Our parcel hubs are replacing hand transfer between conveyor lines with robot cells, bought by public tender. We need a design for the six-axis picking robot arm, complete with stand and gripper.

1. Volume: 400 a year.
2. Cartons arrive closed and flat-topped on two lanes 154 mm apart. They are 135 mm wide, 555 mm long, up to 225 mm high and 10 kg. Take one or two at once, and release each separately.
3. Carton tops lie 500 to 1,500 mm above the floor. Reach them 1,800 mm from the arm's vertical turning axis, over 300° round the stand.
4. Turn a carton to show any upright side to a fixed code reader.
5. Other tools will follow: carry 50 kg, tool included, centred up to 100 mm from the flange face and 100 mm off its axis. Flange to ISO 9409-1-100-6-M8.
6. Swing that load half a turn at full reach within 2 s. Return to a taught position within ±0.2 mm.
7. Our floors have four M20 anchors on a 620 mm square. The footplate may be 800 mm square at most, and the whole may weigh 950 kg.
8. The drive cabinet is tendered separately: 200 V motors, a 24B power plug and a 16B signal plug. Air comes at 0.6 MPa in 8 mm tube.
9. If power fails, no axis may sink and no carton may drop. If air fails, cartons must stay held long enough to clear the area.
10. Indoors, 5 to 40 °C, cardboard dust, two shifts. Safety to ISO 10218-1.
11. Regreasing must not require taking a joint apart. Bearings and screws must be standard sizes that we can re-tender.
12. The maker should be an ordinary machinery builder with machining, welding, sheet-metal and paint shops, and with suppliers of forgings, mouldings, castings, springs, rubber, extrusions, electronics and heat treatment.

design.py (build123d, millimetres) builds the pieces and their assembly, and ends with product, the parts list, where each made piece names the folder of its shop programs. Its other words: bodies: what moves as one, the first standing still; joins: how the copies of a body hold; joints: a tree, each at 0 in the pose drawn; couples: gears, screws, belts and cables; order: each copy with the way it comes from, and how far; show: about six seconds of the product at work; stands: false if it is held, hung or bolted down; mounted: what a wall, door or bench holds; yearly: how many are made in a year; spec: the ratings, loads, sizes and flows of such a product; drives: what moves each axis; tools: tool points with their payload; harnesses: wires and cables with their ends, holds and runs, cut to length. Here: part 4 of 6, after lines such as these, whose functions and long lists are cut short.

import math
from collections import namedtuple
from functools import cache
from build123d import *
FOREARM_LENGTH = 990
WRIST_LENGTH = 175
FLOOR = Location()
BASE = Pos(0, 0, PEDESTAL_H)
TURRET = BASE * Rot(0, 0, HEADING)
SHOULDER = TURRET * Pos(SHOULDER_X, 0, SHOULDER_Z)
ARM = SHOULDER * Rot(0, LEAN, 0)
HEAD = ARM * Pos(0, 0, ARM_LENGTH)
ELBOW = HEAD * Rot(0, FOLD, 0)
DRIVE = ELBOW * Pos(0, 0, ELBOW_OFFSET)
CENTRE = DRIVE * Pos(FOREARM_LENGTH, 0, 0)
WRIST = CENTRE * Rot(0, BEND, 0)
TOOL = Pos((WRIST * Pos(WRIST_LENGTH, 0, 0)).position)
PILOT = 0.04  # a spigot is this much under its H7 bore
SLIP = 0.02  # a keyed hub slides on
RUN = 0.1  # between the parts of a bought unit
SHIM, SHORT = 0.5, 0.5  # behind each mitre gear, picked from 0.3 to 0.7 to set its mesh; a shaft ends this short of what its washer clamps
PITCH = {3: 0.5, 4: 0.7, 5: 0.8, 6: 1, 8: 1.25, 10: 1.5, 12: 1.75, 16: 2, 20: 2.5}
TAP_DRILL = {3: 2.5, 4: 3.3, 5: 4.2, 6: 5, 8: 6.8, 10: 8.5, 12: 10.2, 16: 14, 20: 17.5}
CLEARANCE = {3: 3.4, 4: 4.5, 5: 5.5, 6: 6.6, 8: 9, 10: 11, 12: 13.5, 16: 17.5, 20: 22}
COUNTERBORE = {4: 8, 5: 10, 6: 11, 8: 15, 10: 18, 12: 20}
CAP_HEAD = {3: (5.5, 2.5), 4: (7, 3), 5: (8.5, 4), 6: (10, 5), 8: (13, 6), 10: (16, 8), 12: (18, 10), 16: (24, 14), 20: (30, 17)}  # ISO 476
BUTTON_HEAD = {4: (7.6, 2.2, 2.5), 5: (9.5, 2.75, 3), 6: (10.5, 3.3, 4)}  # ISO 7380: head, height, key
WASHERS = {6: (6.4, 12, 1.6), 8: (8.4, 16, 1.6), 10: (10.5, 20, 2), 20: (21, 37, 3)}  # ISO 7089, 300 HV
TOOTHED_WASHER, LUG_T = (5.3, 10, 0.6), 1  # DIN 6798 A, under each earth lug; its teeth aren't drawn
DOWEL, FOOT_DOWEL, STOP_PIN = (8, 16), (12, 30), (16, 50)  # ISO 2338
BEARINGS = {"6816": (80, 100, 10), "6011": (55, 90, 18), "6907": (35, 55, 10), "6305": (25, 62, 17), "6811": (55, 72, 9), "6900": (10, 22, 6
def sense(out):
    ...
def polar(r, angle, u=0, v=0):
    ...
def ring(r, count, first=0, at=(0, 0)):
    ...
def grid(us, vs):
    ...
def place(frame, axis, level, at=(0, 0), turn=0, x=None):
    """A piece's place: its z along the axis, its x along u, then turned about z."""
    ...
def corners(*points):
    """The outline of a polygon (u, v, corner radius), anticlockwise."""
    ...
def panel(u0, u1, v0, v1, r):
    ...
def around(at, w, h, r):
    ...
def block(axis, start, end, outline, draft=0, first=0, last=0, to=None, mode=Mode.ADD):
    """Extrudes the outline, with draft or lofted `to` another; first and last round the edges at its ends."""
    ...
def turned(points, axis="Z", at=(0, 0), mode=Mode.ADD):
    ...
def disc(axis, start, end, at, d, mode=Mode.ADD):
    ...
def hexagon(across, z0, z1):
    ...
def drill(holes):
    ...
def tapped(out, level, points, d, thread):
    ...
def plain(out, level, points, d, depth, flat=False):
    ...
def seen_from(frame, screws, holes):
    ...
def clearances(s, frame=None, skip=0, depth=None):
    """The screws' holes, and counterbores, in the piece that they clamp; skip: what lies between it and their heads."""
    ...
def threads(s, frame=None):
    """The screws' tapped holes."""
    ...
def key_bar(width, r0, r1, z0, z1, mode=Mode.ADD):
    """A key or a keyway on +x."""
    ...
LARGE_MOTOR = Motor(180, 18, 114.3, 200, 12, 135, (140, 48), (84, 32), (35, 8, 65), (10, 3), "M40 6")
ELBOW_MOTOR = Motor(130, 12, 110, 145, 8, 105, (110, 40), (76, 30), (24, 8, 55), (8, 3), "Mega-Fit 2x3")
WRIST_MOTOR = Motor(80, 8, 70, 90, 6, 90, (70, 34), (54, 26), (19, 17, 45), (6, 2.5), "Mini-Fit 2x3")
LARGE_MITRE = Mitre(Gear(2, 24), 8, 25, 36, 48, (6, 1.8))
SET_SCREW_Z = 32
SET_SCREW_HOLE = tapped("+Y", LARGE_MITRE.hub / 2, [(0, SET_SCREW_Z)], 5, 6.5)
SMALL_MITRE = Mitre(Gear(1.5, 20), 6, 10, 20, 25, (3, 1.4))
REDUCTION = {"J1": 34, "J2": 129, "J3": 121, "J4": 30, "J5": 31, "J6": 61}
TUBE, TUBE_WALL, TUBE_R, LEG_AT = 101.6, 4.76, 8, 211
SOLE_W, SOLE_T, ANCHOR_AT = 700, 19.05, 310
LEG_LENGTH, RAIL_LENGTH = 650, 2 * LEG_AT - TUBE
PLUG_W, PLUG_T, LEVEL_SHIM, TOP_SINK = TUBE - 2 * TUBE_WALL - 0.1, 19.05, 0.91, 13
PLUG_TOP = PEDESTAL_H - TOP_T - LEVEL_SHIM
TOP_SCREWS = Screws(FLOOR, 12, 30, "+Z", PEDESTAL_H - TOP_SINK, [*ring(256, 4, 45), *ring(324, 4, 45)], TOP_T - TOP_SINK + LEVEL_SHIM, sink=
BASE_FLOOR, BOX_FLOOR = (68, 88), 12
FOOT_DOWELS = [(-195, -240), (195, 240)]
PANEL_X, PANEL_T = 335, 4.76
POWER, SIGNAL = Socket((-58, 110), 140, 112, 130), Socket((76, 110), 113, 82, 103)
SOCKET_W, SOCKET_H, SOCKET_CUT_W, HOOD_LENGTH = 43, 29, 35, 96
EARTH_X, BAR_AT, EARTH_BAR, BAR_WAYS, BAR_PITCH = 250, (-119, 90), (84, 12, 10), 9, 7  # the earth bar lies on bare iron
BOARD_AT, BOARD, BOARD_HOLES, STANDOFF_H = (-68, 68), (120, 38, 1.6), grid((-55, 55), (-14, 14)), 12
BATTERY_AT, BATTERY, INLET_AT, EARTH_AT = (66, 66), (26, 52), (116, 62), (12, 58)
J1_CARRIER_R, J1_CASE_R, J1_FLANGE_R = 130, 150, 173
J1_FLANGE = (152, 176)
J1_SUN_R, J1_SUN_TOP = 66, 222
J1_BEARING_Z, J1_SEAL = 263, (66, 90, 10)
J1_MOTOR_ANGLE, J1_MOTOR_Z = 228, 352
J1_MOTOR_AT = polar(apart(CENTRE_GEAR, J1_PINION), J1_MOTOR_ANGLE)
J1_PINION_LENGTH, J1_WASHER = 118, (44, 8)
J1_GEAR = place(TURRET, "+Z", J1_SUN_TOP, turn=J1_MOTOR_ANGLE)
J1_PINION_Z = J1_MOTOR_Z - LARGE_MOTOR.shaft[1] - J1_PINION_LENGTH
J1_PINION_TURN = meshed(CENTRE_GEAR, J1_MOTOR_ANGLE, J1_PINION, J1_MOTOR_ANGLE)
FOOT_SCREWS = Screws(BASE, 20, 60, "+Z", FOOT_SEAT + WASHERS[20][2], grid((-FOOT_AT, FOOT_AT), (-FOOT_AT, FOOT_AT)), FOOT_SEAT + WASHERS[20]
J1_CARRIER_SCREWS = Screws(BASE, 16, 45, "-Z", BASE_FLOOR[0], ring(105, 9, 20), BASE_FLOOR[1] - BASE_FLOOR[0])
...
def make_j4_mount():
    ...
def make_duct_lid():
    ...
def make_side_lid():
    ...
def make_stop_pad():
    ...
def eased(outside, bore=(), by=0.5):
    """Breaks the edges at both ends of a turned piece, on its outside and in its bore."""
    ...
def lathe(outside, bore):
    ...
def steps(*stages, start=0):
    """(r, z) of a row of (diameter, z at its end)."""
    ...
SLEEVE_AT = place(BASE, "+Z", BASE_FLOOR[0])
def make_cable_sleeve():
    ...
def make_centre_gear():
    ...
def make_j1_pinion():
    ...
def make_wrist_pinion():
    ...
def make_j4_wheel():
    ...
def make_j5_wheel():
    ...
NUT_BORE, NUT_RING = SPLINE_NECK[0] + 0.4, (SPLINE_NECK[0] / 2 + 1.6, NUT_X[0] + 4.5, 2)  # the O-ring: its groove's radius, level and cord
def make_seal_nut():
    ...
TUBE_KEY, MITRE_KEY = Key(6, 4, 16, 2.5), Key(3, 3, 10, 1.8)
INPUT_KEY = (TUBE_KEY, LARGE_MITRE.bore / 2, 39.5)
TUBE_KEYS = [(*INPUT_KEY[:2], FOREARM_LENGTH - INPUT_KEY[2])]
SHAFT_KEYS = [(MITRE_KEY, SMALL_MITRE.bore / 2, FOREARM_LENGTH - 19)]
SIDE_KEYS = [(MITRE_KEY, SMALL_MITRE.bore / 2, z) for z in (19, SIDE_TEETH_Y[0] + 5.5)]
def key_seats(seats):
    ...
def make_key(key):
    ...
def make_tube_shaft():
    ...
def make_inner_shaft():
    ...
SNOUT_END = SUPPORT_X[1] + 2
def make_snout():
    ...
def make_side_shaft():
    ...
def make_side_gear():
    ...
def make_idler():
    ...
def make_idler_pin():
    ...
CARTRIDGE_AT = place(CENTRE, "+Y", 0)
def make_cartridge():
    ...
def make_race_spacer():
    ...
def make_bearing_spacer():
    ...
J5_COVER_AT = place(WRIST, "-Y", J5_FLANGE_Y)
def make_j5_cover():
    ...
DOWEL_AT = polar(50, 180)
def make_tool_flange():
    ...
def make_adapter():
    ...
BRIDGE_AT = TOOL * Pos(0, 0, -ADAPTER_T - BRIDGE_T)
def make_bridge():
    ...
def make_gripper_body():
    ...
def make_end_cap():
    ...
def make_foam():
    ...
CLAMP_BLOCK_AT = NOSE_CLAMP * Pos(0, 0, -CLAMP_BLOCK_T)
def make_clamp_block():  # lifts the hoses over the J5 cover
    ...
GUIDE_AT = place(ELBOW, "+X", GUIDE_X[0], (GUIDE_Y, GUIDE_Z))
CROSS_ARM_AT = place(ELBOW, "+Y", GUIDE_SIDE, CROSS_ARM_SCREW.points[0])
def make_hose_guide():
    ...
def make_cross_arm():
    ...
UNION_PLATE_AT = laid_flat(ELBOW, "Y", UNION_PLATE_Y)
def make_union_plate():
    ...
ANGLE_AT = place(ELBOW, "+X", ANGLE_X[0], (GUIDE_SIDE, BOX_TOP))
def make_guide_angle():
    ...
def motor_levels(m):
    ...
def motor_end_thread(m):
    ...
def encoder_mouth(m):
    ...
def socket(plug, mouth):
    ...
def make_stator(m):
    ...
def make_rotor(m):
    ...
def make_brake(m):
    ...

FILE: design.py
def make_encoder(m):
    (_, top, low), r = motor_levels(m), m.encoder[0] / 2
    with BuildPart() as encoder:
        turned([(6, top), (r, top), (r - 1, low, 4), (0, low), (0, low + 3), (r - 4, low + 3), (r - 4, top - 4), (6, top - 4)])
        socket("Micro-Fit 2x4", encoder_mouth(m)[0])
    return encoder.part


# ---------------------------------------------------------------- bought: reducers, bearings and gears
def make_round(points, axis="Z", holes=()):
    with BuildPart() as piece:
        turned(points, axis)
        if holes:
            drill(holes)
    return piece.part


O_RINGS = {"J1": (J1_CASE_R, 188, 3), "J2": (J2_CASE_R, 18, 3), "J3": (J3_CASE_R, -3, 2), "J5": (J5_CASE_R, -55, 2), "J6": (J6_CASE_R, 139, 2)}  # bore's radius, level, cord


def groove(r, level, cord):
    """An O-ring's groove in a pilot, as the level rises."""
    out, root, half = r - PILOT / 2, r - 0.8 * cord, 0.68 * cord
    return [(out, level - half), (root, level - half), (root, level + half), (out, level + half)]


def make_o_ring(r, level, cord):
    with BuildPart() as o_ring:
        Torus(r - 0.3 * cord, cord / 2)
    return o_ring.part


# A face ring closes each grease way and open bore of a carrier against the casting: the groove's radius, the face's level, and the cord
FACE_RINGS = {"J1": (5, BASE_FLOOR[1], 2), "J1 bore": (44, BASE_FLOOR[1], 3), "J2": (74, J2_OUT_Y, 3), "J3": (42, J3_OUT_Y, 2), "J5": (35, HOUSING_Y[0], 2)}


def face_groove(r, level, cord, out, at=(0, 0)):
    floor, half = level - sense(out) * 0.8 * cord, 0.68 * cord
    turned([(r - half, level), (r - half, floor), (r + half, floor), (r + half, level)], out, at, Mode.SUBTRACT)


def make_face_ring(r, level, cord):
    with BuildPart() as o_ring:
        Torus(r, cord / 2)
    return o_ring.part


def face_ring_place(frame, out, joint, at=(0, 0)):
    r, level, cord = FACE_RINGS[joint]
    return place(frame, out, level - sense(out) * 0.3 * cord, at)


def make_j1_carrier():
    r, z = J1_CARRIER_R - PILOT / 2, BASE_FLOOR[1]
    with BuildPart() as carrier:
        turned([(36, z), (r, z), (r, 140), (r + 4, 140), (r + 4, 160), (r, 160), (r, 202), (J1_SUN_R + RUN, 202), (J1_SUN_R + RUN, 170), (36, 170)])
        face_groove(*FACE_RINGS["J1"], "-Z", J1_WAY_AT)
        face_groove(*FACE_RINGS["J1 bore"], "-Z")
        drill([*threads(J1_CARRIER_SCREWS), *plain("-Z", z, [J1_WAY_AT], 5, 202 - z)])
    return carrier.part


def make_j1_case():
    r, out, (low, top) = J1_CARRIER_R + RUN, J1_CASE_R - PILOT / 2, J1_FLANGE
    return make_round([(r, 99), (out, 99), (out, low), (J1_FLANGE_R, low), (J1_FLANGE_R, top), (out, top), *groove(*O_RINGS["J1"]), (out, 201), (out - 1, 202), (r, 202), (r, 160 + RUN), (r + 4, 160 + RUN), (r + 4, 140 - RUN), (r, 140 - RUN)], "Z", clearances(J1_CASE_SCREWS))


def make_j1_sun():
    return make_round([(36, 170 + RUN - J1_SUN_TOP), (J1_SUN_R - PILOT / 2, 170 + RUN - J1_SUN_TOP), (J1_SUN_R - PILOT / 2, 0), (36, 0)], "Z", threads(J1_GEAR_SCREWS))


# The shoulder's and the elbow's reducer lie along y: radii of carrier, case and flange, levels of the back, the flange and the output, and the motor.
Cycloid = namedtuple("Cycloid", "carrier case flange back face top out motor motor_y")
J2_UNIT = Cycloid(J2_CARRIER_R, J2_CASE_R, J2_FLANGE_R, -36, J2_FACE_Y, J2_FLANGE_Y, J2_OUT_Y, LARGE_MOTOR, J2_MOTOR_Y)
J3_UNIT = Cycloid(J3_CARRIER_R, J3_CASE_R, J3_FLANGE_R, -24, J3_FACE_Y, J3_FLANGE_Y, J3_OUT_Y, ELBOW_MOTOR, J3_MOTOR_Y)


def make_case(u, screws, o_ring):
    r, out = u.carrier + RUN, u.case - PILOT / 2
    return make_round([(r, u.back), (out - 1, u.back), (out, u.back + 1), *groove(*o_ring), (out, u.face), (u.flange, u.face), (u.flange, u.top), (out, u.top), (out, u.out - 9), (r, u.out - 9), (r, u.top + RUN), (r + 4, u.top + RUN), (r + 4, u.face - RUN), (r, u.face - RUN)], "Y", clearances(screws))


def make_carrier(u, screws, face_ring):
    r, hub, recess = u.carrier - PILOT / 2, u.motor.shaft[0] / 2 + 9 + RUN, face_ring[0] - 7
    with BuildPart() as carrier:
        turned([(hub, u.back), (r, u.back), (r, u.face), (r + 4, u.face), (r + 4, u.top), (r, u.top), (r, u.out - 1), (r - 1, u.out), (recess, u.out), (recess, u.out - 4), (0, u.out - 4), (0, u.out - 12), (hub, u.out - 12)], "Y")
        face_groove(*face_ring, "+Y")
        drill([*threads(screws), *plain("+Y", u.out, ring((hub + recess) / 2, 3, 90), 8, u.out - u.back)])
    return carrier.part


def make_input_gear(u, screw):
    """Stands on the motor's shaft, in the motor's frame."""
    (d, shoulder, length), end = u.motor.shaft, u.out - 12 - RUN - u.motor_y
    with BuildPart() as gear:
        turned([(d / 2, shoulder + 1), (d / 2 + 9, shoulder + 1), (d / 2 + 9, end), (9, end), (9, screw.level), (5.5, screw.level), (5.5, length), (d / 2, length)])
        key_bar(u.motor.key[0], 0, d / 2 + u.motor.key[1] + 0.3, 0, length, Mode.SUBTRACT)
    return gear.part


# J4's case turns. Its fixed carrier is a hub and a hold flange, one each side of the discs; the posts that join them through the discs are left out
J4_DISCS = (252, 264)


def make_j4_hub():
    x, pilot, end = J4_HUB_X, J4_PILOT_R - PILOT / 2, J4_DISCS[0] - RUN
    return make_round([(24 + RUN, x - 14), (pilot, x - 14), (pilot, x), (63, x), (63, 240), (47, 240), (47, end), (24 + RUN, end)], "X", threads(J4_HUB_SCREWS))


def make_j4_hold_flange():
    start = J4_DISCS[1] + RUN
    return make_round([(24 + RUN, start), (47, start), (47, J4_NOSE_X), (24 + RUN, J4_NOSE_X)], "X", threads(SNOUT_SCREWS))


def make_j4_output():
    x, pilot, nose = FOREARM_X[0], FOREARM_PILOT_R - PILOT / 2, J4_NOSE_X - 2
    discs = [(47 + RUN, J4_DISCS[1]), (24 + RUN, J4_DISCS[1]), (24 + RUN, J4_DISCS[0]), (47 + RUN, J4_DISCS[0])]
    return make_round([(63 + RUN, 226), (80, 226), (80, x), (pilot, x), (pilot, nose - 1), (pilot - 1, nose), (47 + RUN, nose), *discs, (47 + RUN, 240 + RUN), (63 + RUN, 240 + RUN)], "X", threads(FOREARM_SCREWS))


def make_j4_input():
    with BuildPart() as shaft:
        lathe(steps((2 * J4_INPUT_R, J4_WHEEL_X + 30), (48, J4_NOSE_X - 6), start=J4_WHEEL_X), steps((34, J4_NOSE_X - 6), start=J4_WHEEL_X))
        key_bar(8 - SLIP, 20, 24.2, J4_WHEEL_X + 2, J4_WHEEL_X + 28)
    return shaft.part


def make_j5_carrier():
    y, pilot = HOUSING_Y[0], J5_PILOT_R - PILOT / 2
    with BuildPart() as carrier:
        turned([(21, y + 4), (pilot, y + 4), (pilot, y), (J5_CARRIER_R, y), (J5_CARRIER_R, -56), (J5_CARRIER_R + 3, -56), (J5_CARRIER_R + 3, -70), (J5_CARRIER_R, -70), (J5_CARRIER_R, RUN - 80), (21, RUN - 80)], "Y")
        face_groove(*FACE_RINGS["J5"], "+Y")
        drill(clearances(J5_CARRIER_SCREWS))
    return carrier.part


def make_j5_case():
    r, out = J5_CARRIER_R + RUN, J5_CASE_R - PILOT / 2
    holes = [*clearances(J5_CASE_SCREWS, skip=J5_COVER_T), *seen_from(WRIST, J5_CARRIER_SCREWS, plain("-Y", -83, J5_CARRIER_SCREWS.points, COUNTERBORE[8], 3, flat=True))]
    return make_round([(r, -45), (out - 1, -45), (out, -46), *groove(*O_RINGS["J5"])[::-1], (out, RING_Y[1]), (RING_R, RING_Y[1]), (RING_R, J5_FLANGE_Y), (66 - PILOT / 2, J5_FLANGE_Y), (66 - PILOT / 2, -80), (63, -83), (0, -83), (0, -80), (r, -80), (r, -70 - RUN), (r + 3, -70 - RUN), (r + 3, -56 + RUN), (r, -56 + RUN)], "Y", holes)


def make_input_shaft(mitre, seat, start, d, end, holes=()):
    """A reducer's input, keyed for its mitre gear; z runs from the gear's apex."""
    with BuildPart() as shaft:
        lathe(steps((mitre.bore, mitre.back + SHIM), (d, end), start=start), [])
        key_seats([seat])
        if holes:
            drill(holes)
    return shaft.part


def make_j5_input():
    return make_input_shaft(LARGE_MITRE, INPUT_KEY, 22, 41.8, 80 - RUN)


def make_j6_input():
    return make_input_shaft(SMALL_MITRE, SIDE_KEYS[0], SHAFT_END, 20, 154 - RUN - TRANSFER_X, threads(MITRE_SCREWS[3]))


def make_j6_case():
    r, out = J6_CARRIER_R + RUN, J6_CASE_R - PILOT / 2
    return make_round([(10 + RUN, 115), (45, 115), (out, 123), *groove(*O_RINGS["J6"]), (out, NOSE_X), (NOSE_R, NOSE_X), (NOSE_R, J6_FLANGE_X), (r, J6_FLANGE_X), (r, 152 + RUN), (r + 3, 152 + RUN), (r + 3, 140 - RUN), (r, 140 - RUN), (r, 122 - RUN), (10 + RUN, 122 - RUN)], "X", clearances(J6_CASE_SCREWS))


def make_j6_carrier():
    r, z = J6_CARRIER_R - PILOT / 2, lambda x: WRIST_LENGTH - x
    face = FLANGE_T - FLANGE_SEAT
    return make_round([(0, face), (r, face), (r, z(152)), (r + 3, z(152)), (r + 3, z(140)), (r, z(140)), (r, z(122)), (10 + RUN, z(122)), (10 + RUN, z(154)), (0, z(154))], "Z", threads(FLANGE_SCREWS))

def make_mitre(m, holes=()):
    """A straight mitre gear, its apex at the origin, its hub toward +z."""
    module, count = m.gear
    cone = module * count / math.sqrt(2)
    inner = 1 - m.face / cone

    def on_cone(scale, height, across=0):
        """A point `height` off the pitch cone, on the back cone at that scale."""
        r, z = (cone + height) / math.sqrt(2), (cone - height) / math.sqrt(2)
        return Vector(*polar(r, math.degrees(across / r)), z) * scale

    tip, root = module, -1.25 * module
    rim = [on_cone(s, h) for s, h in ((inner, root - 0.3), (inner, tip), (1, tip), (1, root - 0.8))]
    gap = [(root, 0.34 * module), (-0.5 * module, 0.63 * module), (0, 0.82 * module), (0.5 * module, 1.03 * module), (tip + 0.2, 1.37 * module)]
    with BuildPart() as gear:
        turned([(m.bore / 2, math.ceil(rim[0].Z)), (rim[0].X - 0.6, math.ceil(rim[0].Z)), *[(p.X, p.Z) for p in rim], (m.hub / 2, rim[3].Z), (m.hub / 2, m.back - 0.5), (m.bore / 2 + 1.8, m.back - 0.5), (m.bore / 2 + 1.8, m.back), (m.bore / 2, m.back)])
        outline = [*gap, *[(h, -w) for h, w in gap[::-1]]]
        space = Solid.make_loft([Wire.make_polygon([Vector(on_cone(s, h).X, w * s, on_cone(s, h).Z) for h, w in outline]) for s in (inner - 0.03, 1.03)], ruled=True)
        add([space.rotate(Axis.Z, 360 * (k + 0.5) / count) for k in range(count)], mode=Mode.SUBTRACT)
        key_bar(m.key[0], 0, m.bore / 2 + m.key[1], 0, m.back + 1, Mode.SUBTRACT)
        if holes:
            drill(holes)
    return gear.part


STOCK_BEARINGS = ("6800", "6900")


def make_race(name, outer):
    bore, outside, width = BEARINGS[name]
    land, top, play = (bore + 0.32 * (outside - bore)) / 2, (bore + 0.72 * (outside - bore)) / 2, RUN / 4 * outer
    track = [(land + play, 0), (land + play, 0.3 * width - play), (top + play, 0.3 * width - play), (top + play, 0.7 * width + play), (land + play, 0.7 * width + play), (land + play, width)]
    r = (outside if outer else bore) / 2
    return make_round([(r, 0), *(track[::5] if name in STOCK_BEARINGS else track), (r, width)])


def make_ring(bore, outside, width):
    with BuildPart() as piece:
        with BuildSketch():
            Circle(outside / 2)
            Circle(bore / 2, mode=Mode.SUBTRACT)
        extrude(amount=width)
    return piece.part


def make_circlip(bore, outside, t):
    with BuildPart() as clip:
        with BuildSketch():
            Circle(outside / 2)
            Circle(bore / 2 + 1, mode=Mode.SUBTRACT)
            with Locations((bore / 2 + 1.4, 0)):
                RectangleRounded(5.4, 18, 1.5)
            with Locations((bore / 2 + 1, -6.2), (bore / 2 + 1, 6.2)):
                Circle(1.25, mode=Mode.SUBTRACT)
            Rectangle(outside, 7, align=(Align.MIN, Align.CENTER), mode=Mode.SUBTRACT)
        extrude(amount=t)
    return clip.part


def make_lip_seal(bore, outside, width):
    """Its open side, which faces the grease, is toward +z."""
    r, out = bore / 2 - 0.1, outside / 2
    lip = [(r + a * width / 10, z * width / 10) for a, z in ((4, 2), (2, 5), (2, 8), (0, 6), (0, 3), (3, 0))]
    return make_round([*lip, (out, 0), (out, width), (out - width / 5, width), (out - width / 5, width / 5)])


JAW_R, JAW_ANGLE, JAW_PLAY = 12, 36, 2


def sectors(count, first, angle, r0, r1, z0, z1):
    face = Face(Wire.make_polygon([(r0, 0, z0), (r1, 0, z0), (r1, 0, z1), (r0, 0, z1)]))
    add([Solid.revolve(face, angle, Axis.Z).rotate(Axis.Z, first - angle / 2 + 360 * k / count) for k in range(count)])


def make_coupling(bore, key=None):
    """A hub behind z = 0, with its three jaws toward +z."""
    with BuildPart() as hub:
        lathe(*eased(steps((COUPLING_D, 0), start=-COUPLING_HUB), steps((bore, 0), start=-COUPLING_HUB)))
        sectors(3, 0, JAW_ANGLE, JAW_R, COUPLING_D / 2 - 0.5, 0, COUPLING_GAP - JAW_PLAY)
        if key:
            key_bar(key[0], 0, bore / 2 + key[1] + 0.3, -COUPLING_HUB, 0, Mode.SUBTRACT)
    return hub.part


def make_spider():
    with BuildPart() as spider:
        lathe(steps((2 * JAW_R, COUPLING_GAP - JAW_PLAY), start=JAW_PLAY), steps((18, COUPLING_GAP - JAW_PLAY), start=JAW_PLAY))
        sectors(6, 30, 60 - JAW_ANGLE, JAW_R - 1, COUPLING_D / 2 - 0.5, JAW_PLAY, COUPLING_GAP - JAW_PLAY)
        for at in ring(JAW_R + 4, 6, 30):  # pips that space the hubs
            disc("Z", 0, COUPLING_GAP, at, 3)
    return spider.part


# ---------------------------------------------------------------- bought: screws and the gripper's fittings
def make_screw(d, length, button):
    with BuildPart() as screw:
        shank = [(0, -length), (d / 2 - 0.5, -length), (d / 2, 0.5 - length), (d / 2, 0)]
        if button:
            head, high, key = BUTTON_HEAD[d]
            turned([*shank, (head / 2, 0), (head / 2, 0.15 * high), (0.4 * head, 0.6 * high), (0.22 * head, high), (0, high)])
        else:
            (head, key), high = CAP_HEAD[d], d
            turned([*shank, (head / 2, 0), (head / 2, 0.9 * d), (head / 2 - 0.1 * d, d), (0, d)])
        add(hexagon(key, 0.45 * high, high + 1), mode=Mode.SUBTRACT)
    return screw.part


def make_dowel(d, length):
    with BuildPart() as dowel:
        disc("Z", 0, length, (0, 0), d)
    return dowel.part


def make_buffer():
    return make_round([(0, -12), (4, -12), (4, 0), (BUFFER[0] / 2, 0), (BUFFER[0] / 2, BUFFER[1], 2), (0, BUFFER[1])])


def make_earth_bar():
    length, width, height = EARTH_BAR
    with BuildPart() as bar:
        block("Z", 0, height, around((0, 0), length, width, 0.5))
        for x in ((k - BAR_WAYS // 2) * BAR_PITCH for k in range(BAR_WAYS)):
            disc("Y", -width, width, (x, height / 2), 5.5, Mode.SUBTRACT)
            disc("Z", height, height + 3, (x, 0), 5.5)  # terminal screws
        drill(clearances(BAR_SCREWS, BAR_PLACE))
    return bar.part


def make_nut():
    with BuildPart() as nut:
        add(hexagon(10, 0, 5.2))
        turned([(0, 5.2), (4.7, 5.2), (4, 7), (0, 7)])
        disc("Z", -1, 8, (0, 0), 6, Mode.SUBTRACT)
    return nut.part


def make_set_screw():
    with BuildPart() as screw:
        turned([(0, -5), (1.9, -5), (2.5, -4.4), (2.5, 0), (0, 0)])
        add(hexagon(2.5, -2, 1), mode=Mode.SUBTRACT)
    return screw.part


CATCH_Z = SOCKET_H + 24


def catches(s):
    return grid((26 - s.length / 2, s.length / 2 - 26), (-1, 1))


def make_panel_socket(s):
    h = SOCKET_W
    with BuildPart() as housing:
        block("Z", 0, 4, around((0, 0), s.length, h, 4))
        block("Z", 4, SOCKET_H, around((0, 0), s.length - 20, h, 5))
        block("Z", -PANEL_T - 4, 0, around((0, 0), s.cut - 4, SOCKET_CUT_W - 7, 2))  # contact insert
        for x, side in catches(s):
            block("Y", side * h / 2, side * (h / 2 + 0.8), [(x, 16, 7), (x, CATCH_Z, 5)])  # locking clips
            disc("Y", side * h / 2, side * (h / 2 + 1), (x, CATCH_Z), 5.2, Mode.SUBTRACT)
        drill(plain("+Z", 4, grid((-s.span / 2, s.span / 2), (-16, 16)), CLEARANCE[4], 5))
    return housing.part


def make_hood(s):
    outline, start = around((0, 0), s.length - 20, SOCKET_W, 5), SOCKET_H
    with BuildPart() as hood:
        block("Z", start, start + 30, outline)
        block("Z", start + 30, HOOD_LENGTH - 20, outline, to=around((0, 0), s.length / 2, SOCKET_W - 2, 5), last=2)
        turned([(0, HOOD_LENGTH - 21), (18, HOOD_LENGTH - 21), (18, HOOD_LENGTH, 2), (0, HOOD_LENGTH)])
        for x, side in catches(s):
            disc("Y", 0, side * (SOCKET_W / 2 + 0.5), (x, CATCH_Z), 5)
    return hood.part


def make_bulkhead(bore):
    """M16x1.5, its collar on z = 0."""
    with BuildPart() as union:
        turned([(0, -20), (7, -20), (7, -13), (8, -12), (8, 0), (7.5, 0), (7.5, 16), (0, 16)])
        add(hexagon(19, 0, 5))
        if bore:
            disc("Z", -21, 17, (0, 0), bore, Mode.SUBTRACT)
    return union.part


def make_standoff():
    with BuildPart() as standoff:
        disc("Z", 0, STANDOFF_H, (0, 0), STANDOFF_HOLE)
        disc("Z", 0, STANDOFF_H, (0, 0), 3, Mode.SUBTRACT)
    return standoff.part


BATTERY_Z = 5 + BATTERY[0] / 2


def make_battery():
    return make_round([(0, -BATTERY[1] / 2), (BATTERY[0] / 2, -BATTERY[1] / 2, 1), (BATTERY[0] / 2, BATTERY[1] / 2, 1), (0, BATTERY[1] / 2)], "X")


def make_battery_clip():
    r = BATTERY[0] / 2
    with BuildPart() as clip:
        block("X", -8, 8, panel(-r - 1.5, r + 1.5, 0, BATTERY_Z + 7, 4))
        disc("X", -9, 9, (0, BATTERY_Z), 2 * r, Mode.SUBTRACT)
        drill([*plain("+Z", 1.5, [(0, 0)], CLEARANCE[4], 2), *plain("+Z", BATTERY_Z, [(0, 0)], 9, BATTERY_Z - 1.5, flat=True)])
    return clip.part


def make_grease_nipple():
    with BuildPart() as nipple:
        turned([(0, -6), (4, -6), (4, 0), (2.4, 3), (2.4, 6), (3.3, 7.5, 1), (2.4, 10), (0, 10)])
        add(hexagon(10, 0, 3))
    return nipple.part


def make_clamp(c, screws):
    with BuildPart() as clamp:
        block("X", -c.length / 2, c.length / 2, panel(-c.width / 2, c.width / 2, 0, c.height, 2))
        disc("X", -c.length, c.length, (0, c.height / 2), c.bore, Mode.SUBTRACT)
        drill(clearances(screws))
    return clamp.part


def make_ejector():
    x, end = BODY_LENGTH / 2, BODY_LENGTH / 2 + CAP_T
    with BuildPart() as ejector:
        turned([(2.5, -end - 16), (8, -end - 16), (8, -end - 2), (EJECTOR_D / 2 - 0.05, -end - 2), (EJECTOR_D / 2 - 0.05, -x), (14, -x), (14, x), (EJECTOR_D / 2 - 0.05, x), (EJECTOR_D / 2 - 0.05, end), (9, end), (5, -40), (1, -60), (2.5, -80)], "X")
        disc("Z", -15, 15, (-30, 0), 6, Mode.SUBTRACT)  # suction ports
    return ejector.part


def make_vacuum_switch():
    with BuildPart() as switch:
        turned([(2, -6), (4, -6), (4, 0), (11, 0), (11, SWITCH_H - 8, 2), (4, SWITCH_H - 8), (4, SWITCH_H), (0, SWITCH_H), (0, 4), (2, 4)])
    return switch.part


VALVE_AT = laid_flat(ELBOW, "Y", GUIDE_SIDE + VALVE_T)


def make_valve_block():
    with BuildPart() as valve:
        block("Z", 0, VALVE_T, panel(VALVE_X - 31, VALVE_X + 31, 280, 390, 4), first=2)
        for z in SOLENOIDS:
            block("Z", 6, 38, panel(VALVE_X + 30, VALVE_X + 84, z - 10, z + 10, 3), first=2)  # solenoids
        for z in VALVE_INLETS:
            disc("X", VALVE_X - 47, VALVE_X - 30, (z, VALVE_T / 2), 18)  # supply and exhaust
        turned([(0, VALVE_X - 68), (6, VALVE_X - 68, 3), (8, VALVE_X - 46), (0, VALVE_X - 46)], "X", (VALVE_INLETS[1], VALVE_T / 2))  # silencer
        for z in (310, 335, 360):
            block("Z", -1, 1, around((VALVE_X, z), 70, 1, 0.2), mode=Mode.SUBTRACT)  # seams of the stack
        for at in grid((VALVE_X - 20, VALVE_X + 20), (295, 322, 347)):
            disc("Z", -1, 1.5, at, 6, Mode.SUBTRACT)  # its screws
        for z in VALVE_OUTLETS:
            disc("X", VALVE_X + 30, VALVE_X + 46, (z, VALVE_T / 2), 16)
        drill(clearances(VALVE_SCREWS, VALVE_AT, depth=10))
    return valve.part


def make_profile_cap():
    with BuildPart() as cap:
        block("Z", 0, 4, panel(-PROFILE / 2, PROFILE / 2, -PROFILE / 2, PROFILE / 2, 3), last=1)
        disc("Z", -10, 0, (0, 0), TAP_DRILL[8] + 0.08)
    return cap.part


SLOT_NUT_HOLE = tapped("+Z", 0, [(0, 0)], 6, 8)


def make_slot_nut():
    """Its top, z = 0, bears on the slot's lips from within; the slot runs along y."""
    with BuildPart() as nut:
        block("Y", -8, 8, corners((-5, -6, 0.5), (5, -6, 0.5), (8, -3, 0.5), (8, 0, 0.5), (-8, 0, 0.5), (-8, -3, 0.5)))
        drill(SLOT_NUT_HOLE)
    return nut.part


def make_tie_mount():
    side, t = TIE_MOUNT
    with BuildPart() as mount:
        block("Z", 0, t, around((0, 0), side, side, 2))
        for y in (-9, 9):
            block("Y", y - 1.5, y + 1.5, panel(-7, 7, 1, t + 6, 2))
        block("Y", -side, side, panel(-4, 4, t + 1, t + 4, 1), mode=Mode.SUBTRACT)
        drill(plain("+Z", t, [(0, 0)], CLEARANCE[8], t + 1))
    return mount.part


def make_carton():
    with BuildPart() as carton:
        Box(*CARTON, align=(Align.CENTER, Align.CENTER, Align.MAX))
    return carton.part


# ---------------------------------------------------------------- where the pieces stand
# Screws that carry a link or clamp a gear are of class 12.9, blackened or flake-coated and never electroplated; on aluminium they have washers.
# All screws without a lock nut get threadlocker, which also seals those that end in a gear room; the earth screws go in dry.
# Motor flanges, the sleeve's flange, the J4 mount, the snout, the cross shaft's cartridge, the wrist's covers and the gripper's end caps lie on liquid gasket, which isn't drawn
SCREWS = {
    "frame": [TOP_SCREWS, FOOT_SCREWS, TONGUE_SCREWS, J1_CARRIER_SCREWS, SLEEVE_SCREWS, PANEL_SCREWS, *SOCKET_SCREWS, BOARD_SCREWS, CLIP_SCREW, EARTH_SCREW, BAR_SCREWS],
    "turret": [J1_CASE_SCREWS, J1_MOTOR_SCREWS, LID_SCREWS, HATCH_SCREWS, FORK_SCREWS, FAR_FORK_SCREWS, J2_CASE_SCREWS, J2_MOTOR_SCREWS, J2_COVER_SCREWS, BACK_SCREWS, COVER_SCREWS, TAIL_SCREWS, BRACKET_SCREWS[0], J1_STOP_SCREW, *VENT_SCREWS[:2]],
    "j1 gear": [J1_GEAR_SCREWS],
    "j1 rotor": [J1_PINION_SCREW],
    "j2 rotor": [INPUT_SCREWS[0]],
    "lower arm": [J2_CARRIER_SCREWS, J3_CARRIER_SCREWS, BOND_SCREW, TIE_MOUNT_SCREW],
    "j3 rotor": [INPUT_SCREWS[1]],
    "elbow": [J3_CASE_SCREWS, J3_MOTOR_SCREWS, J3_COVER_SCREWS, J4_MOTOR_SCREWS, J5_MOTOR_SCREWS, J6_MOTOR_SCREWS, MOUNT_SCREWS, J4_HUB_SCREWS, ELBOW_LID_SCREWS, ROOT_SCREWS, LONG_ROOT_SCREWS, DUCT_LID_SCREWS,
              BRACKET_SCREWS[1], SNOUT_SCREWS, ANGLE_SCREWS, GUIDE_SCREWS, VALVE_SCREWS, CROSS_ARM_SCREW, UNION_PLATE_SCREW, ARM_CLAMP_SCREWS, *VENT_SCREWS[2:4]],
    "j4 rotor": [J4_PINION_SCREW],
    "j5 rotor": [J5_PINION_SCREW],
    "forearm": [FOREARM_SCREWS, WRIST_SCREWS, J5_CARRIER_SCREWS, CROSS_SCREWS, NECK_CLAMP_SCREWS, VENT_SCREWS[4]],
    "j6 shaft": [MITRE_SCREWS[0]],
    "cross shaft": [MITRE_SCREWS[1], SIDE_SCREWS[0]],
    "transfer shaft": [MITRE_SCREWS[2], SIDE_SCREWS[1]],
    "j6 input": [MITRE_SCREWS[3]],
    "wrist": [J5_CASE_SCREWS, TRANSFER_SCREWS, IDLER_SCREW, SIDE_LID_SCREWS, J6_CASE_SCREWS, NOSE_CLAMP_SCREWS],
    "tool": [FLANGE_SCREWS, TOOL_SCREWS, ADAPTER_SCREWS, *BRIDGE_SCREWS, *CAP_SCREWS, TOOL_CLAMP_SCREWS],
}
ALL_SCREWS = [s for sets in SCREWS.values() for s in sets]
NUTTED = [GUIDE_SCREWS, VALVE_SCREWS, UNION_PLATE_SCREW]
WASHERED = [FOOT_SCREWS, CROSS_ARM_SCREW, MOUNT_SCREWS, J4_HUB_SCREWS, FOREARM_SCREWS, WRIST_SCREWS]
J1_ROTOR = place(TURRET, "-Z", J1_MOTOR_Z, J1_MOTOR_AT, -J1_PINION_TURN)
J6_ROTOR = place(ELBOW, "+X", J6_WALL[0], J4_AT)
COUPLING_AT = J6_ROTOR * Pos(0, 0, WRIST_MOTOR.shaft[2])
PINION_SEAT = Pos(0, 0, WRIST_MOTOR.shaft[1])
CARTRIDGES = [CARTRIDGE_AT, place(WRIST, "+Y", 0, (TRANSFER_X, 0))]
WIDTH = {name: sizes[2] for name, sizes in BEARINGS.items()}
SMALL_BEARINGS = [*[at * Pos(0, 0, z) for at in CARTRIDGES for z in (CARTRIDGE_Y[0], CARTRIDGE_Y[2] - WIDTH["6900"])], *[IDLER * Pos(0, 0, z) for z in (IDLER_RACES[0], IDLER_LAND[1])]]
BEARING_AT = {
    "6816": place(TURRET, "+Z", J1_BEARING_Z), "6011": AXLE * Pos(0, 0, SUPPORT_X[0]), "6907": AXLE * Pos(0, 0, J5_BEARING_X), "6305": AXLE * Pos(0, 0, FOREARM_LENGTH + SPACER_X[1]),
    "6811": place(WRIST, "+Y", SUPPORT_Y), "6800": AXLE * Pos(0, 0, TUBE_X[1] - WIDTH["6800"]), "R1212": AXLE * Pos(0, 0, TUBE_X[0]),
}
PANEL_FACE = PANEL_X + PANEL_T
POWER_AT, SIGNAL_AT = (place(BASE, "+X", PANEL_FACE, s.at) for s in (POWER, SIGNAL))
BAR_PLACE = place(BASE, "+X", EARTH_X, BAR_AT, 90)
CLIP_AT = place(BASE, "-X", PANEL_X, BATTERY_AT)
CARTON_AT = TOOL * Pos(-60, 144, ROW_Z - FOAM_T)


def screw_name(s):
    return f"{'Button screw' if s.button else 'Screw'} M{s.d}x{s.length}"


def screws(d, length, button=False):
    """Every screw of one size, in its place."""
    screw = make_screw(d, length, button)
    return [place(s.frame, s.out, s.level, p) * screw for s in ALL_SCREWS if (s.d, s.length, s.button) == (d, length, button) for p in s.points]


def under(s, by):
    return [place(s.frame, s.out, s.level - sense(s.out) * by, p) for p in s.points]


def washers(d):
    washer = make_ring(*WASHERS[d])
    return [at * washer for s in WASHERED if s.d == d for at in under(s, WASHERS[d][2])]


def key_place(frame, key, r, z):
    return frame * Pos(r - key.seat, 0, z)


if __name__ == "__main__":
    leg, rail, bracket = make_pedestal_leg(), make_pedestal_rail(), make_tie_bracket()
    large, wrist = ([make(m) for make in (make_stator, make_rotor, make_brake, make_encoder)] for m in (LARGE_MOTOR, WRIST_MOTOR))
    pinion, side_shaft, side_gear, cartridge, large_mitre, small_mitre = make_wrist_pinion(), make_side_shaft(), make_side_gear(), make_cartridge(), make_mitre(LARGE_MITRE, SET_SCREW_HOLE), make_mitre(SMALL_MITRE)
    body, cap, foam, ejector, switch, union = make_gripper_body(), make_end_cap(), make_foam(), make_ejector(), make_vacuum_switch(), make_bulkhead(6)
    assembly = Compound(children=[
        FLOOR * make_pedestal_sole(),  # Pedestal sole-1
        *[Pos(*p, SOLE_T) * Rot(0, 0, 180 * (p[0] > 0)) * leg for p in grid((-LEG_AT, LEG_AT), (-LEG_AT, LEG_AT))],  # Pedestal leg
        *[Rot(0, 0, 90 * k) * place(FLOOR, "+Y", -RAIL_LENGTH / 2, (LEG_AT, SOLE_T + LEG_LENGTH - TUBE / 2), x="-Z") * rail for k in range(4)],  # Pedestal rail

        *[at * Pos(0, 0, PLUG_TOP - PLUG_T) * make_leg_plug() for at in LEG_PLACES],  # Leg plug
        *[at * Pos(0, 0, PLUG_TOP) * make_level_shim() for at in LEG_PLACES],  # Level shim
        TOP_AT * make_pedestal_top(),  # Pedestal top-1
        BASE * make_base(),  # Base-1
        TONGUE_AT * make_stop_tongue(),  # Stop tongue-1
        *[BASE * Pos(*p, -FOOT_DOWEL[1] / 2) * make_dowel(*FOOT_DOWEL) for p in FOOT_DOWELS],  # Foot dowel
        BAR_PLACE * make_earth_bar(),  # Earth bar-1
        *[under(s, EARTH_GRIP)[0] * make_ring(*TOOTHED_WASHER) for s in (EARTH_SCREW, BOND_SCREW)],  # Toothed washer
        SLEEVE_AT * make_cable_sleeve(),  # Cable sleeve-1
        *[s.frame * bracket for s in BRACKET_SCREWS],  # Tie bracket
        PANEL_AT * make_connector_plate(),  # Connector plate-1
        POWER_AT * make_panel_socket(POWER),  # Power socket-1
        POWER_AT * make_hood(POWER),  # Power hood-1
        SIGNAL_AT * make_panel_socket(SIGNAL),  # Panel socket-1
        SIGNAL_AT * make_hood(SIGNAL),  # Plug hood-1
        place(BASE, "+X", PANEL_FACE, INLET_AT) * union,  # Air union-1
        *[place(BASE, "-X", PANEL_FACE, p) * make_standoff() for p in BOARD_SCREWS.points],  # Standoff
        BOARD_PLACE * make_encoder_board(),  # Encoder board-1
        CLIP_AT * make_battery_clip(),  # Battery clip-1
        CLIP_AT * Pos(0, 0, BATTERY_Z) * make_battery(),  # Battery-1
        BASE * make_j1_carrier(),  # J1 reducer carrier-1
        face_ring_place(BASE, "-Z", "J1", J1_WAY_AT) * make_face_ring(*FACE_RINGS["J1"]),  # J1 face ring-1
        face_ring_place(BASE, "-Z", "J1 bore") * make_face_ring(*FACE_RINGS["J1 bore"]),  # J1 bore face ring-1
        TURRET * make_j1_case(),  # J1 reducer case-1
        J1_GEAR * make_j1_sun(),  # J1 reducer sun-1
        place(TURRET, "+Z", O_RINGS["J1"][1]) * make_o_ring(*O_RINGS["J1"]),  # J1 O-ring-1
        J1_GEAR * make_centre_gear(),  # Centre gear-1
        BEARING_AT["6816"] * make_race("6816", False),  # Bearing 6816 inner-1
        BEARING_AT["6816"] * make_race("6816", True),  # Bearing 6816 outer-1
        place(TURRET, "-Z", J1_SEAL_Z + J1_SEAL[2]) * make_lip_seal(*J1_SEAL),  # Sleeve seal-1
        TURRET * make_turret(),  # Turret-1
        *[at * make_buffer() for at in (*[TURRET * seat for seat in BUFFER_SEATS], ELBOW * J3_BUFFER_SEAT)],  # Buffer
        TURRET * make_tower_lid(),  # Tower lid-1
        HATCH_AT * make_service_plate(),  # Service plate-1
        BACK_AT * make_cover_back(),  # Cover back-1
        TURRET * make_cable_cover(),  # Cable cover-1
        J2_COVER_AT * make_j2_motor_cover(),  # J2 motor cover-1
        *[at * large[0] for at in (J1_MOTOR, J2_MOTOR)],  # Main motor stator
        *[at * large[1] for at in (J1_ROTOR, J2_MOTOR)],  # Main motor rotor
        *[at * large[2] for at in (J1_MOTOR, J2_MOTOR)],  # Main motor brake
        *[at * large[3] for at in (J1_MOTOR, J2_MOTOR)],  # Main motor encoder
        place(TURRET, "+Z", J1_PINION_Z, J1_MOTOR_AT, J1_PINION_TURN) * make_j1_pinion(),  # J1 pinion-1
        under(J1_PINION_SCREW, J1_WASHER[1])[0] * make_ring(CLEARANCE[10], *J1_WASHER),  # Shaft end washer-1
        SHOULDER * make_case(J2_UNIT, J2_CASE_SCREWS, O_RINGS["J2"]),  # J2 reducer case-1
        ARM * make_carrier(J2_UNIT, J2_CARRIER_SCREWS, FACE_RINGS["J2"]),  # J2 reducer carrier-1
        face_ring_place(ARM, "+Y", "J2") * make_face_ring(*FACE_RINGS["J2"]),  # J2 face ring-1
        J2_MOTOR * make_input_gear(J2_UNIT, INPUT_SCREWS[0]),  # J2 reducer input-1
        place(SHOULDER, "+Y", O_RINGS["J2"][1]) * make_o_ring(*O_RINGS["J2"]),  # J2 O-ring-1
        ARM * make_lower_arm(),  # Lower arm-1
        under(TIE_MOUNT_SCREW, TIE_MOUNT[1])[0] * make_tie_mount(),  # Tie mount-1
        ELBOW * make_case(J3_UNIT, J3_CASE_SCREWS, O_RINGS["J3"]),  # J3 reducer case-1
        HEAD * make_carrier(J3_UNIT, J3_CARRIER_SCREWS, FACE_RINGS["J3"]),  # J3 reducer carrier-1
        face_ring_place(HEAD, "+Y", "J3") * make_face_ring(*FACE_RINGS["J3"]),  # J3 face ring-1
        J3_MOTOR * make_input_gear(J3_UNIT, INPUT_SCREWS[1]),  # J3 reducer input-1
        place(ELBOW, "+Y", O_RINGS["J3"][1]) * make_o_ring(*O_RINGS["J3"]),  # J3 O-ring-1
        J3_MOTOR * make_stator(ELBOW_MOTOR),  # Elbow motor stator-1
        J3_MOTOR * make_rotor(ELBOW_MOTOR),  # Elbow motor rotor-1
        J3_MOTOR * make_brake(ELBOW_MOTOR),  # Elbow motor brake-1
        J3_MOTOR * make_encoder(ELBOW_MOTOR),  # Elbow motor encoder-1
        ELBOW * make_elbow_housing(),  # Elbow housing-1
        J3_COVER_AT * make_j3_motor_cover(),  # J3 motor cover-1
        ELBOW * make_elbow_lid(),  # Elbow lid-1
        ELBOW * make_elbow_duct(),  # Elbow duct-1
        DUCT_LID_AT * make_duct_lid(),  # Duct lid-1
        PAD_PLACE * make_stop_pad(),  # Stop pad-1
        *[place(ELBOW, "+Y", BOX_Y[1] - PIN_SEAT, p) * make_dowel(*STOP_PIN) for p in PAD_PINS],  # Stop pin
        ELBOW * Pos(*OUTLETS[0], ROOF_Z) * union,  # Air union-2
        ELBOW * Pos(*OUTLETS[1], ROOF_Z) * make_bulkhead(0),  # Tool socket-1
        *[at * wrist[0] for at in (J4_MOTOR, J5_MOTOR, J6_MOTOR)],  # Wrist motor stator
        *[at * wrist[1] for at in (J4_ROTOR, J5_ROTOR, J6_ROTOR)],  # Wrist motor rotor
        *[at * wrist[2] for at in (J4_MOTOR, J5_MOTOR, J6_MOTOR)],  # Wrist motor brake
        *[at * wrist[3] for at in (J4_MOTOR, J5_MOTOR, J6_MOTOR)],  # Wrist motor encoder
        J4_ROTOR * PINION_SEAT * Pos(0, 0, PINION_LENGTH) * Rot(180, 0, 0) * pinion,  # Wrist pinion-1
        J5_ROTOR * PINION_SEAT * pinion,  # Wrist pinion-2
        *[under(s, PINION_WASHER[1])[0] * make_ring(CLEARANCE[6], *PINION_WASHER) for s in (J4_PINION_SCREW, J5_PINION_SCREW)],  # Pinion washer
        COUPLING_AT * make_coupling(WRIST_MOTOR.shaft[0] - SLIP, WRIST_MOTOR.key),  # Coupling-1
        COUPLING_AT * make_spider(),  # Coupling spider-1
        COUPLING_AT * Pos(0, 0, COUPLING_GAP) * Rot(0, 180, 0) * make_coupling(SHAFT_D),  # Coupling hub-1
        AXLE * Pos(0, 0, J4_WHEEL_X) * make_j4_wheel(),  # J4 wheel-1
        BEARING_AT["6907"] * make_j5_wheel(),  # J5 wheel-1
        AXLE * make_seal_nut(),  # Seal nut-1
        AXLE * Pos(0, 0, NUT_RING[1]) * make_o_ring(*NUT_RING),  # Nut O-ring-1
        BEARING_AT["6907"] * make_race("6907", False),  # Bearing 6907 inner-1
        BEARING_AT["6907"] * make_race("6907", True),  # Bearing 6907 outer-1
        MOUNT_AT * make_j4_mount(),  # J4 mount-1
        DRIVE * make_j4_hub(),  # J4 reducer hub-1
        DRIVE * make_j4_hold_flange(),  # J4 reducer flange-1
        DRIVE * make_j4_output(),  # J4 reducer output-1
        AXLE * make_j4_input(),  # J4 reducer input-1
        AXLE * make_snout(),  # Snout-1
        BEARING_AT["6011"] * make_race("6011", False),  # Bearing 6011 inner-1
        BEARING_AT["6011"] * make_race("6011", True),  # Bearing 6011 outer-1
        DRIVE * make_forearm(),  # Forearm-1
        AXLE * make_tube_shaft(),  # Tube shaft-1
        place(DRIVE, "-X", SNOUT_END) * make_lip_seal(*TUBE_SEAL),  # Tube seal-1
        *[AXLE * Pos(0, 0, x) * make_ring(*STEADY) for x in STEADY_X],  # Steady bush
        AXLE * Pos(0, 0, CIRCLIP_X) * make_circlip(*CIRCLIP),  # Circlip-1
        AXLE * Pos(0, 0, SUPPORT_X[0] - SUPPORT_CLIP[2]) * make_circlip(*SUPPORT_CLIP),  # Support circlip-1
        AXLE * make_inner_shaft(),  # Inner shaft-1
        *[key_place(at, *seat) * make_key(TUBE_KEY) for at, seat in ((AXLE, TUBE_KEYS[0]), (J5_INPUT, INPUT_KEY))],  # Key 6x4
        *[key_place(at, *seat) * make_key(MITRE_KEY) for at, seat in [(AXLE, SHAFT_KEYS[0]), *[(shaft, seat) for seat in SIDE_KEYS for shaft in (CROSS, TRANSFER)], (J6_INPUT, SIDE_KEYS[0])]],  # Key 3x3
        BEARING_AT["R1212"] * make_race("R1212", False),  # Bearing R1212 inner-1
        BEARING_AT["R1212"] * make_race("R1212", True),  # Bearing R1212 outer-1
        BEARING_AT["6800"] * make_race("6800", False),  # Bearing 6800 inner-1
        BEARING_AT["6800"] * make_race("6800", True),  # Bearing 6800 outer-1
        BEARING_AT["6305"] * make_race("6305", False),  # Bearing 6305 inner-1
        BEARING_AT["6305"] * make_race("6305", True),  # Bearing 6305 outer-1
        place(CENTRE, "+X", 0) * make_bearing_spacer(),  # Bearing spacer-1
        place(CENTRE, "+X", SPACER_FLOOR) * make_ring(*SPACER_SHIM),  # Spacer shim-1
        *[at * large_mitre for at in (J5_DRIVER, J5_INPUT)],  # Large mitre gear
        *[place(at, "+Y", LARGE_MITRE.bore / 2 + 5, (0, SET_SCREW_Z)) * make_set_screw() for at in (J5_DRIVER, J5_INPUT)],  # Set screw
        *[s.frame * small_mitre for s in MITRE_SCREWS],  # Small mitre gear
        *[under(s, GEAR_WASHER[2])[0] * make_ring(*GEAR_WASHER) for s in (*MITRE_SCREWS, *SIDE_SCREWS, IDLER_SCREW)],  # Gear washer
        *[at * Pos(0, 0, LARGE_MITRE.back) * make_ring(25.1, 35, SHIM) for at in (J5_DRIVER, J5_INPUT)],  # Large shim
        *[s.frame * Pos(0, 0, SMALL_MITRE.back) * make_ring(10.05, 12, SHIM) for s in MITRE_SCREWS],  # Small shim
        CENTRE * make_wrist_housing(),  # Wrist housing-1
        CENTRE * make_j5_carrier(),  # J5 reducer carrier-1
        face_ring_place(CENTRE, "+Y", "J5") * make_face_ring(*FACE_RINGS["J5"]),  # J5 face ring-1
        WRIST * make_j5_case(),  # J5 reducer case-1
        J5_INPUT * make_j5_input(),  # J5 reducer input-1
        place(WRIST, "+Y", O_RINGS["J5"][1]) * make_o_ring(*O_RINGS["J5"]),  # J5 O-ring-1
        WRIST * make_swing_body(),  # Swing body-1
        J5_COVER_AT * make_j5_cover(),  # J5 cover-1
        BEARING_AT["6811"] * make_race("6811", False),  # Bearing 6811 inner-1
        BEARING_AT["6811"] * make_race("6811", True),  # Bearing 6811 outer-1
        *[at * cartridge for at in CARTRIDGES],  # Bearing cartridge
        *[at * make_race_spacer() for at in CARTRIDGES],  # Race spacer
        place(WRIST, "+Y", J5_SEAL_Y) * make_lip_seal(*J5_SEAL),  # Wrist seal-1
        *[at * make_race("6900", False) for at in SMALL_BEARINGS],  # Bearing 6900 inner
        *[at * make_race("6900", True) for at in SMALL_BEARINGS],  # Bearing 6900 outer
        *[at * side_shaft for at in (CROSS, TRANSFER)],  # Side shaft
        *[at * Pos(0, 0, SIDE_TEETH_Y[0]) * side_gear for at in (CROSS, TRANSFER)],  # Side gear
        IDLER * make_idler(),  # Idler gear-1
        IDLER * make_idler_pin(),  # Idler pin-1
        IDLER * Pos(0, 0, IDLER_LAND[0]) * make_ring(*IDLER_SHIM),  # Idler shim-1
        SIDE_LID_AT * make_side_lid(),  # Side lid-1
        WRIST * make_j6_case(),  # J6 reducer case-1
        TOOL * make_j6_carrier(),  # J6 reducer carrier-1
        J6_INPUT * make_j6_input(),  # J6 reducer input-1
        place(WRIST, "+X", O_RINGS["J6"][1]) * make_o_ring(*O_RINGS["J6"]),  # J6 O-ring-1
        *[place(p.frame, p.out, p.level, p.at) * make_grease_nipple() for p in PORTS],  # Grease nipple
        TOOL * make_tool_flange(),  # Tool flange-1
        *[at * Pos(0, 0, -DOWEL[1] / 2) * make_dowel(*DOWEL) for at in (TOOL * Pos(*DOWEL_AT), *[place(ELBOW, "+X", BOX_X[1], p) for p in MOUNT_DOWELS])],  # Dowel
        TOOL * make_adapter(),  # Gripper adapter-1
        BRIDGE_AT * make_bridge(),  # Gripper bridge-1
        *[row * body for row in ROWS],  # Gripper body
        *[laid_flat(row * Rot(0, 0, turn), "X", BODY_LENGTH / 2) * cap for row in ROWS for turn in (180, 0)],  # End cap
        *[row * Pos(0, 0, -FOAM_T) * foam for row in ROWS],  # Foam pad
        *[row * Pos(0, 0, EJECTOR_Z) * ejector for row in ROWS],  # Ejector
        *[row * Pos(*SWITCH_AT, BODY_H) * switch for row in ROWS],  # Vacuum switch
        ANGLE_AT * make_guide_angle(),  # Guide angle-1
        GUIDE_AT * make_hose_guide(),  # Hose guide-1
        CROSS_ARM_AT * make_cross_arm(),  # Cross arm-1
        UNION_PLATE_AT * make_union_plate(),  # Union plate-1
        *[place(ELBOW, "+Y", UNION_PLATE_Y, at) * union for at in SPARE_UNIONS],  # Brass union
        *[at * make_profile_cap() for at in (CROSS_ARM_AT * Pos(0, 0, CROSS_ARM), GUIDE_AT * Rot(180, 0, 0))],  # Profile cap
        VALVE_AT * make_valve_block(),  # Valve block-1
        *[at * make_clamp(HOSE_CLAMP, NECK_CLAMP_SCREWS) for at in (ARM_CLAMP, NECK_CLAMP)],  # Hose clamp
        CLAMP_BLOCK_AT * make_clamp_block(),  # Clamp block-1
        *[at * make_clamp(TUBE_CLAMP, TOOL_CLAMP_SCREWS) for at in (NOSE_CLAMP, TOOL_CLAMP)],  # Tube clamp
        *washers(6),  # Washer M6
        *washers(8),  # Washer M8
        *washers(10),  # Washer M10
        *washers(20),  # Washer M20
        *[at * make_ring(*SLOT_WASHER) for s in NUTTED for at in under(s, s.grip + SLOT_WASHER[2])],  # Slot washer
        *[at * Rot(180, 0, 0) * make_nut() for s in NUTTED for at in under(s, s.grip + SLOT_WASHER[2])],  # Nut M6
        *[at * make_slot_nut() for at in under(ARM_CLAMP_SCREWS, ARM_CLAMP_SCREWS.grip)],  # Slot nut
        *screws(3, 8),  # Screw M3x8
        *screws(4, 10),  # Screw M4x10
        *screws(4, 16),  # Screw M4x16
        *screws(4, 30),  # Screw M4x30
        *screws(5, 8),  # Screw M5x8
        *screws(5, 12),  # Screw M5x12
        *screws(5, 16),  # Screw M5x16
        *screws(5, 20),  # Screw M5x20
        *screws(6, 16),  # Screw M6x16
        *screws(6, 20),  # Screw M6x20
        *screws(6, 25),  # Screw M6x25
        *screws(6, 30),  # Screw M6x30
        *screws(6, 45),  # Screw M6x45
        *screws(6, 50),  # Screw M6x50
        *screws(6, 55),  # Screw M6x55
        *screws(6, 60),  # Screw M6x60
        *screws(8, 12),  # Screw M8x12
        *screws(8, 16),  # Screw M8x16
        *screws(8, 20),  # Screw M8x20
        *screws(8, 25),  # Screw M8x25
        *screws(8, 30),  # Screw M8x30
        *screws(8, 35),  # Screw M8x35
        *screws(8, 40),  # Screw M8x40
        *screws(8, 60),  # Screw M8x60
        *screws(10, 40),  # Screw M10x40
        *screws(10, 90),  # Screw M10x90
        *screws(12, 30),  # Screw M12x30
        *screws(12, 35),  # Screw M12x35
        *screws(12, 45),  # Screw M12x45
        *screws(16, 25),  # Screw M16x25
        *screws(16, 45),  # Screw M16x45
        *screws(20, 30),  # Screw M20x30
        *screws(20, 40),  # Screw M20x40
        *screws(20, 60),  # Screw M20x60
        *screws(4, 6, button=True),  # Button screw M4x6
        *screws(4, 10, button=True),  # Button screw M4x10
        *screws(5, 12, button=True),  # Button screw M5x12
        *screws(6, 8, button=True),  # Button screw M6x8
        CARTON_AT * make_carton(),  # Carton-1
    ])


# ---------------------------------------------------------------- what the pieces are
WHITE, BLACK, BLUE, BARE = "#f2f2ef paint", "blackened steel", "#1d3a9e paint", "steel"
IRON, CAST_ALLOY, PLATE, GEAR_STEEL, BAR, ALLOY, EXTRUDED = "ductile iron", "aluminium A356", "mild steel S235", "alloy steel 42CrMo4", "steel C45", "aluminium 6061-T6", "aluminium 6063-T6"
MADE = [
    (PLATE, WHITE, "Pedestal sole", "Pedestal leg", "Pedestal rail", "Connector plate", "Cover back"),
    (PLATE, BARE, "Pedestal top"),
    ("steel DC01", WHITE, "Service plate", "Side lid"),
    ("steel DC01", "zinc steel", "Tie bracket"),
    (PLATE, "zinc steel", "Union plate"),
    ("aluminium 5052-H32", WHITE, "Duct lid"),
    (IRON, WHITE, "Base", "Turret", "Lower arm", "Wrist housing", "Swing body"),
    (CAST_ALLOY, WHITE, "Tower lid", "Cable cover", "J2 motor cover", "J3 motor cover", "Elbow housing", "Elbow lid", "Elbow duct", "Forearm"),
    (ALLOY, WHITE, "J4 mount", "J5 cover"),
    (ALLOY, "aluminium", "Gripper adapter", "Guide angle", "Bearing spacer", "Clamp block"),
    (ALLOY, BLUE, "Gripper bridge", "End cap"),
    (EXTRUDED, "aluminium", "Gripper body", "Hose guide", "Cross arm"),
    (GEAR_STEEL, BARE, "Centre gear", "J1 pinion", "Wrist pinion", "J4 wheel", "J5 wheel", "Side gear", "Idler gear", "Side shaft"),
    (BAR, BARE, "Tube shaft", "Inner shaft", "Snout", "Cable sleeve", "Bearing cartridge", "Race spacer", "Idler pin"),
    (BAR, BLACK, "Tool flange"),
    ("TPU", "#b87a2c plastic", "Stop pad"),
    ("foam", "black foam", "Foam pad"),
    ("FR4", "green", "Encoder board"),
    (PLATE, WHITE, "Leg plug"),
    ("stainless steel 304", "stainless steel", "Level shim", "Stop tongue"),
    (BAR, BARE, "Seal nut"),
]


def female(holes):
    return [{"male": False, "d": h.tap, "pitch": PITCH[h.tap], "from": list(h.at), "to": list(h.at + h.along * h.thread)} for h in holes]


def male(d, pitch, length):
    return [{"male": True, "d": d, "pitch": pitch, "from": [0, 0, 0], "to": [0, 0, -length]}]


def bought(name, finish, material, grams=None, threads=None):
    return {"bought": name, "finish": finish, "material": material, **({"grams": grams} if grams else {}), **({"threads": threads} if threads else {})}

def servomotor(piece, name, m, grams):
    name = f"AC servomotor {name}, 200 V, to 4000 rpm, with 24 V holding brake and absolute encoder"
    looks = {"stator": ("black paint", None), "rotor": (BARE, female(motor_end_thread(m))), "brake": ("black paint", None), "encoder": ("dark red plastic", None)}
    return {f"{piece} {part}": bought(name, finish, "steel", g, tapped_end) for (part, (finish, tapped_end)), g in zip(looks.items(), grams)}


def reducer(joint, kind, **parts):
    name = f"{kind} reducer {REDUCTION[joint]}:1 with output bearing and seal"
    return {f"{joint} reducer {part}": bought(name, BLACK if part != "case" or joint < "J5" else WHITE, "steel", grams, female(holes)) for part, (grams, holes) in parts.items()}


def ball_bearing(size):
    name = f"BEARING {size}" if size in STOCK_BEARINGS else "sealed ball bearing {} {}, {} x {} x {}".format(size, "C4" if size == "6011" else "C3", *BEARINGS[size])
    return {f"Bearing {size} {race}": bought(name, BARE, "steel") for race in ("inner", "outer")}


PIECES = {
    **{name: {"folder": name.lower().replace(" ", "_"), "material": material, "finish": finish} for material, finish, *names in MADE for name in names},
    **servomotor("Main motor", "4.5 kW, 28 N m at 33 A", LARGE_MOTOR, (13000, 5500, 3600, 400)),
    **servomotor("Elbow motor", "2.5 kW, 12 N m at 14 A", ELBOW_MOTOR, (5600, 2200, 1500, 300)),
    **servomotor("Wrist motor", "1 kW, 3.2 N m at 5 A", WRIST_MOTOR, (2000, 700, 600, 150)),
    **reducer("J1", "hollow cycloidal", carrier=(35000, threads(J1_CARRIER_SCREWS)), case=(17000, []), sun=(3500, threads(J1_GEAR_SCREWS))),
    **reducer("J2", "cycloidal", carrier=(29000, threads(J2_CARRIER_SCREWS)), case=(14000, []), input=(1500, [])),
    **reducer("J3", "cycloidal", carrier=(8800, threads(J3_CARRIER_SCREWS)), case=(4800, []), input=(600, [])),
    **reducer("J4", "hollow cycloidal", hub=(2200, threads(J4_HUB_SCREWS)), flange=(950, threads(SNOUT_SCREWS)), output=(2450, threads(FOREARM_SCREWS)), input=(800, [])),
    **reducer("J5", "cycloidal", carrier=(2600, []), case=(1600, []), input=(400, [])),
    **reducer("J6", "cycloidal", carrier=(1900, threads(FLANGE_SCREWS)), case=(1450, []), input=(100, threads(MITRE_SCREWS[3]))),
    **{name: piece for size in BEARINGS for name, piece in ball_bearing(size).items()},
    **{f"{joint} O-ring": {"bought": f"ORING {2 * r - 1.6 * cord:g}x{cord}"} for joint, (r, level, cord) in O_RINGS.items()},
    **{f"{joint} face ring": {"bought": f"ORING {2 * r - cord}x{cord}"} for joint, (r, level, cord) in FACE_RINGS.items()},
    **{screw_name(s): {"bought": f"{'ISO7380' if s.button else 'ISO4762'} M{s.d}x{s.length}", "finish": BLACK if s.d > 8 else "zinc flake steel"} for s in ALL_SCREWS},
    **{f"Key {k.w}x{k.h}": bought(f"parallel key DIN 6885 A {k.w} x {k.h} x {k.length}", BARE, "steel") for k in (TUBE_KEY, MITRE_KEY)},
    "Large mitre gear": bought("hardened mitre gear, module 2, 24 teeth", BARE, "steel", threads=female(SET_SCREW_HOLE)),
    "Small mitre gear": bought("hardened mitre gear, module 1.5, 20 teeth", BARE, "steel"),
    "Coupling": bought("keyed clamp hub of a jaw coupling size 19, bore 19", "aluminium", "aluminium"),
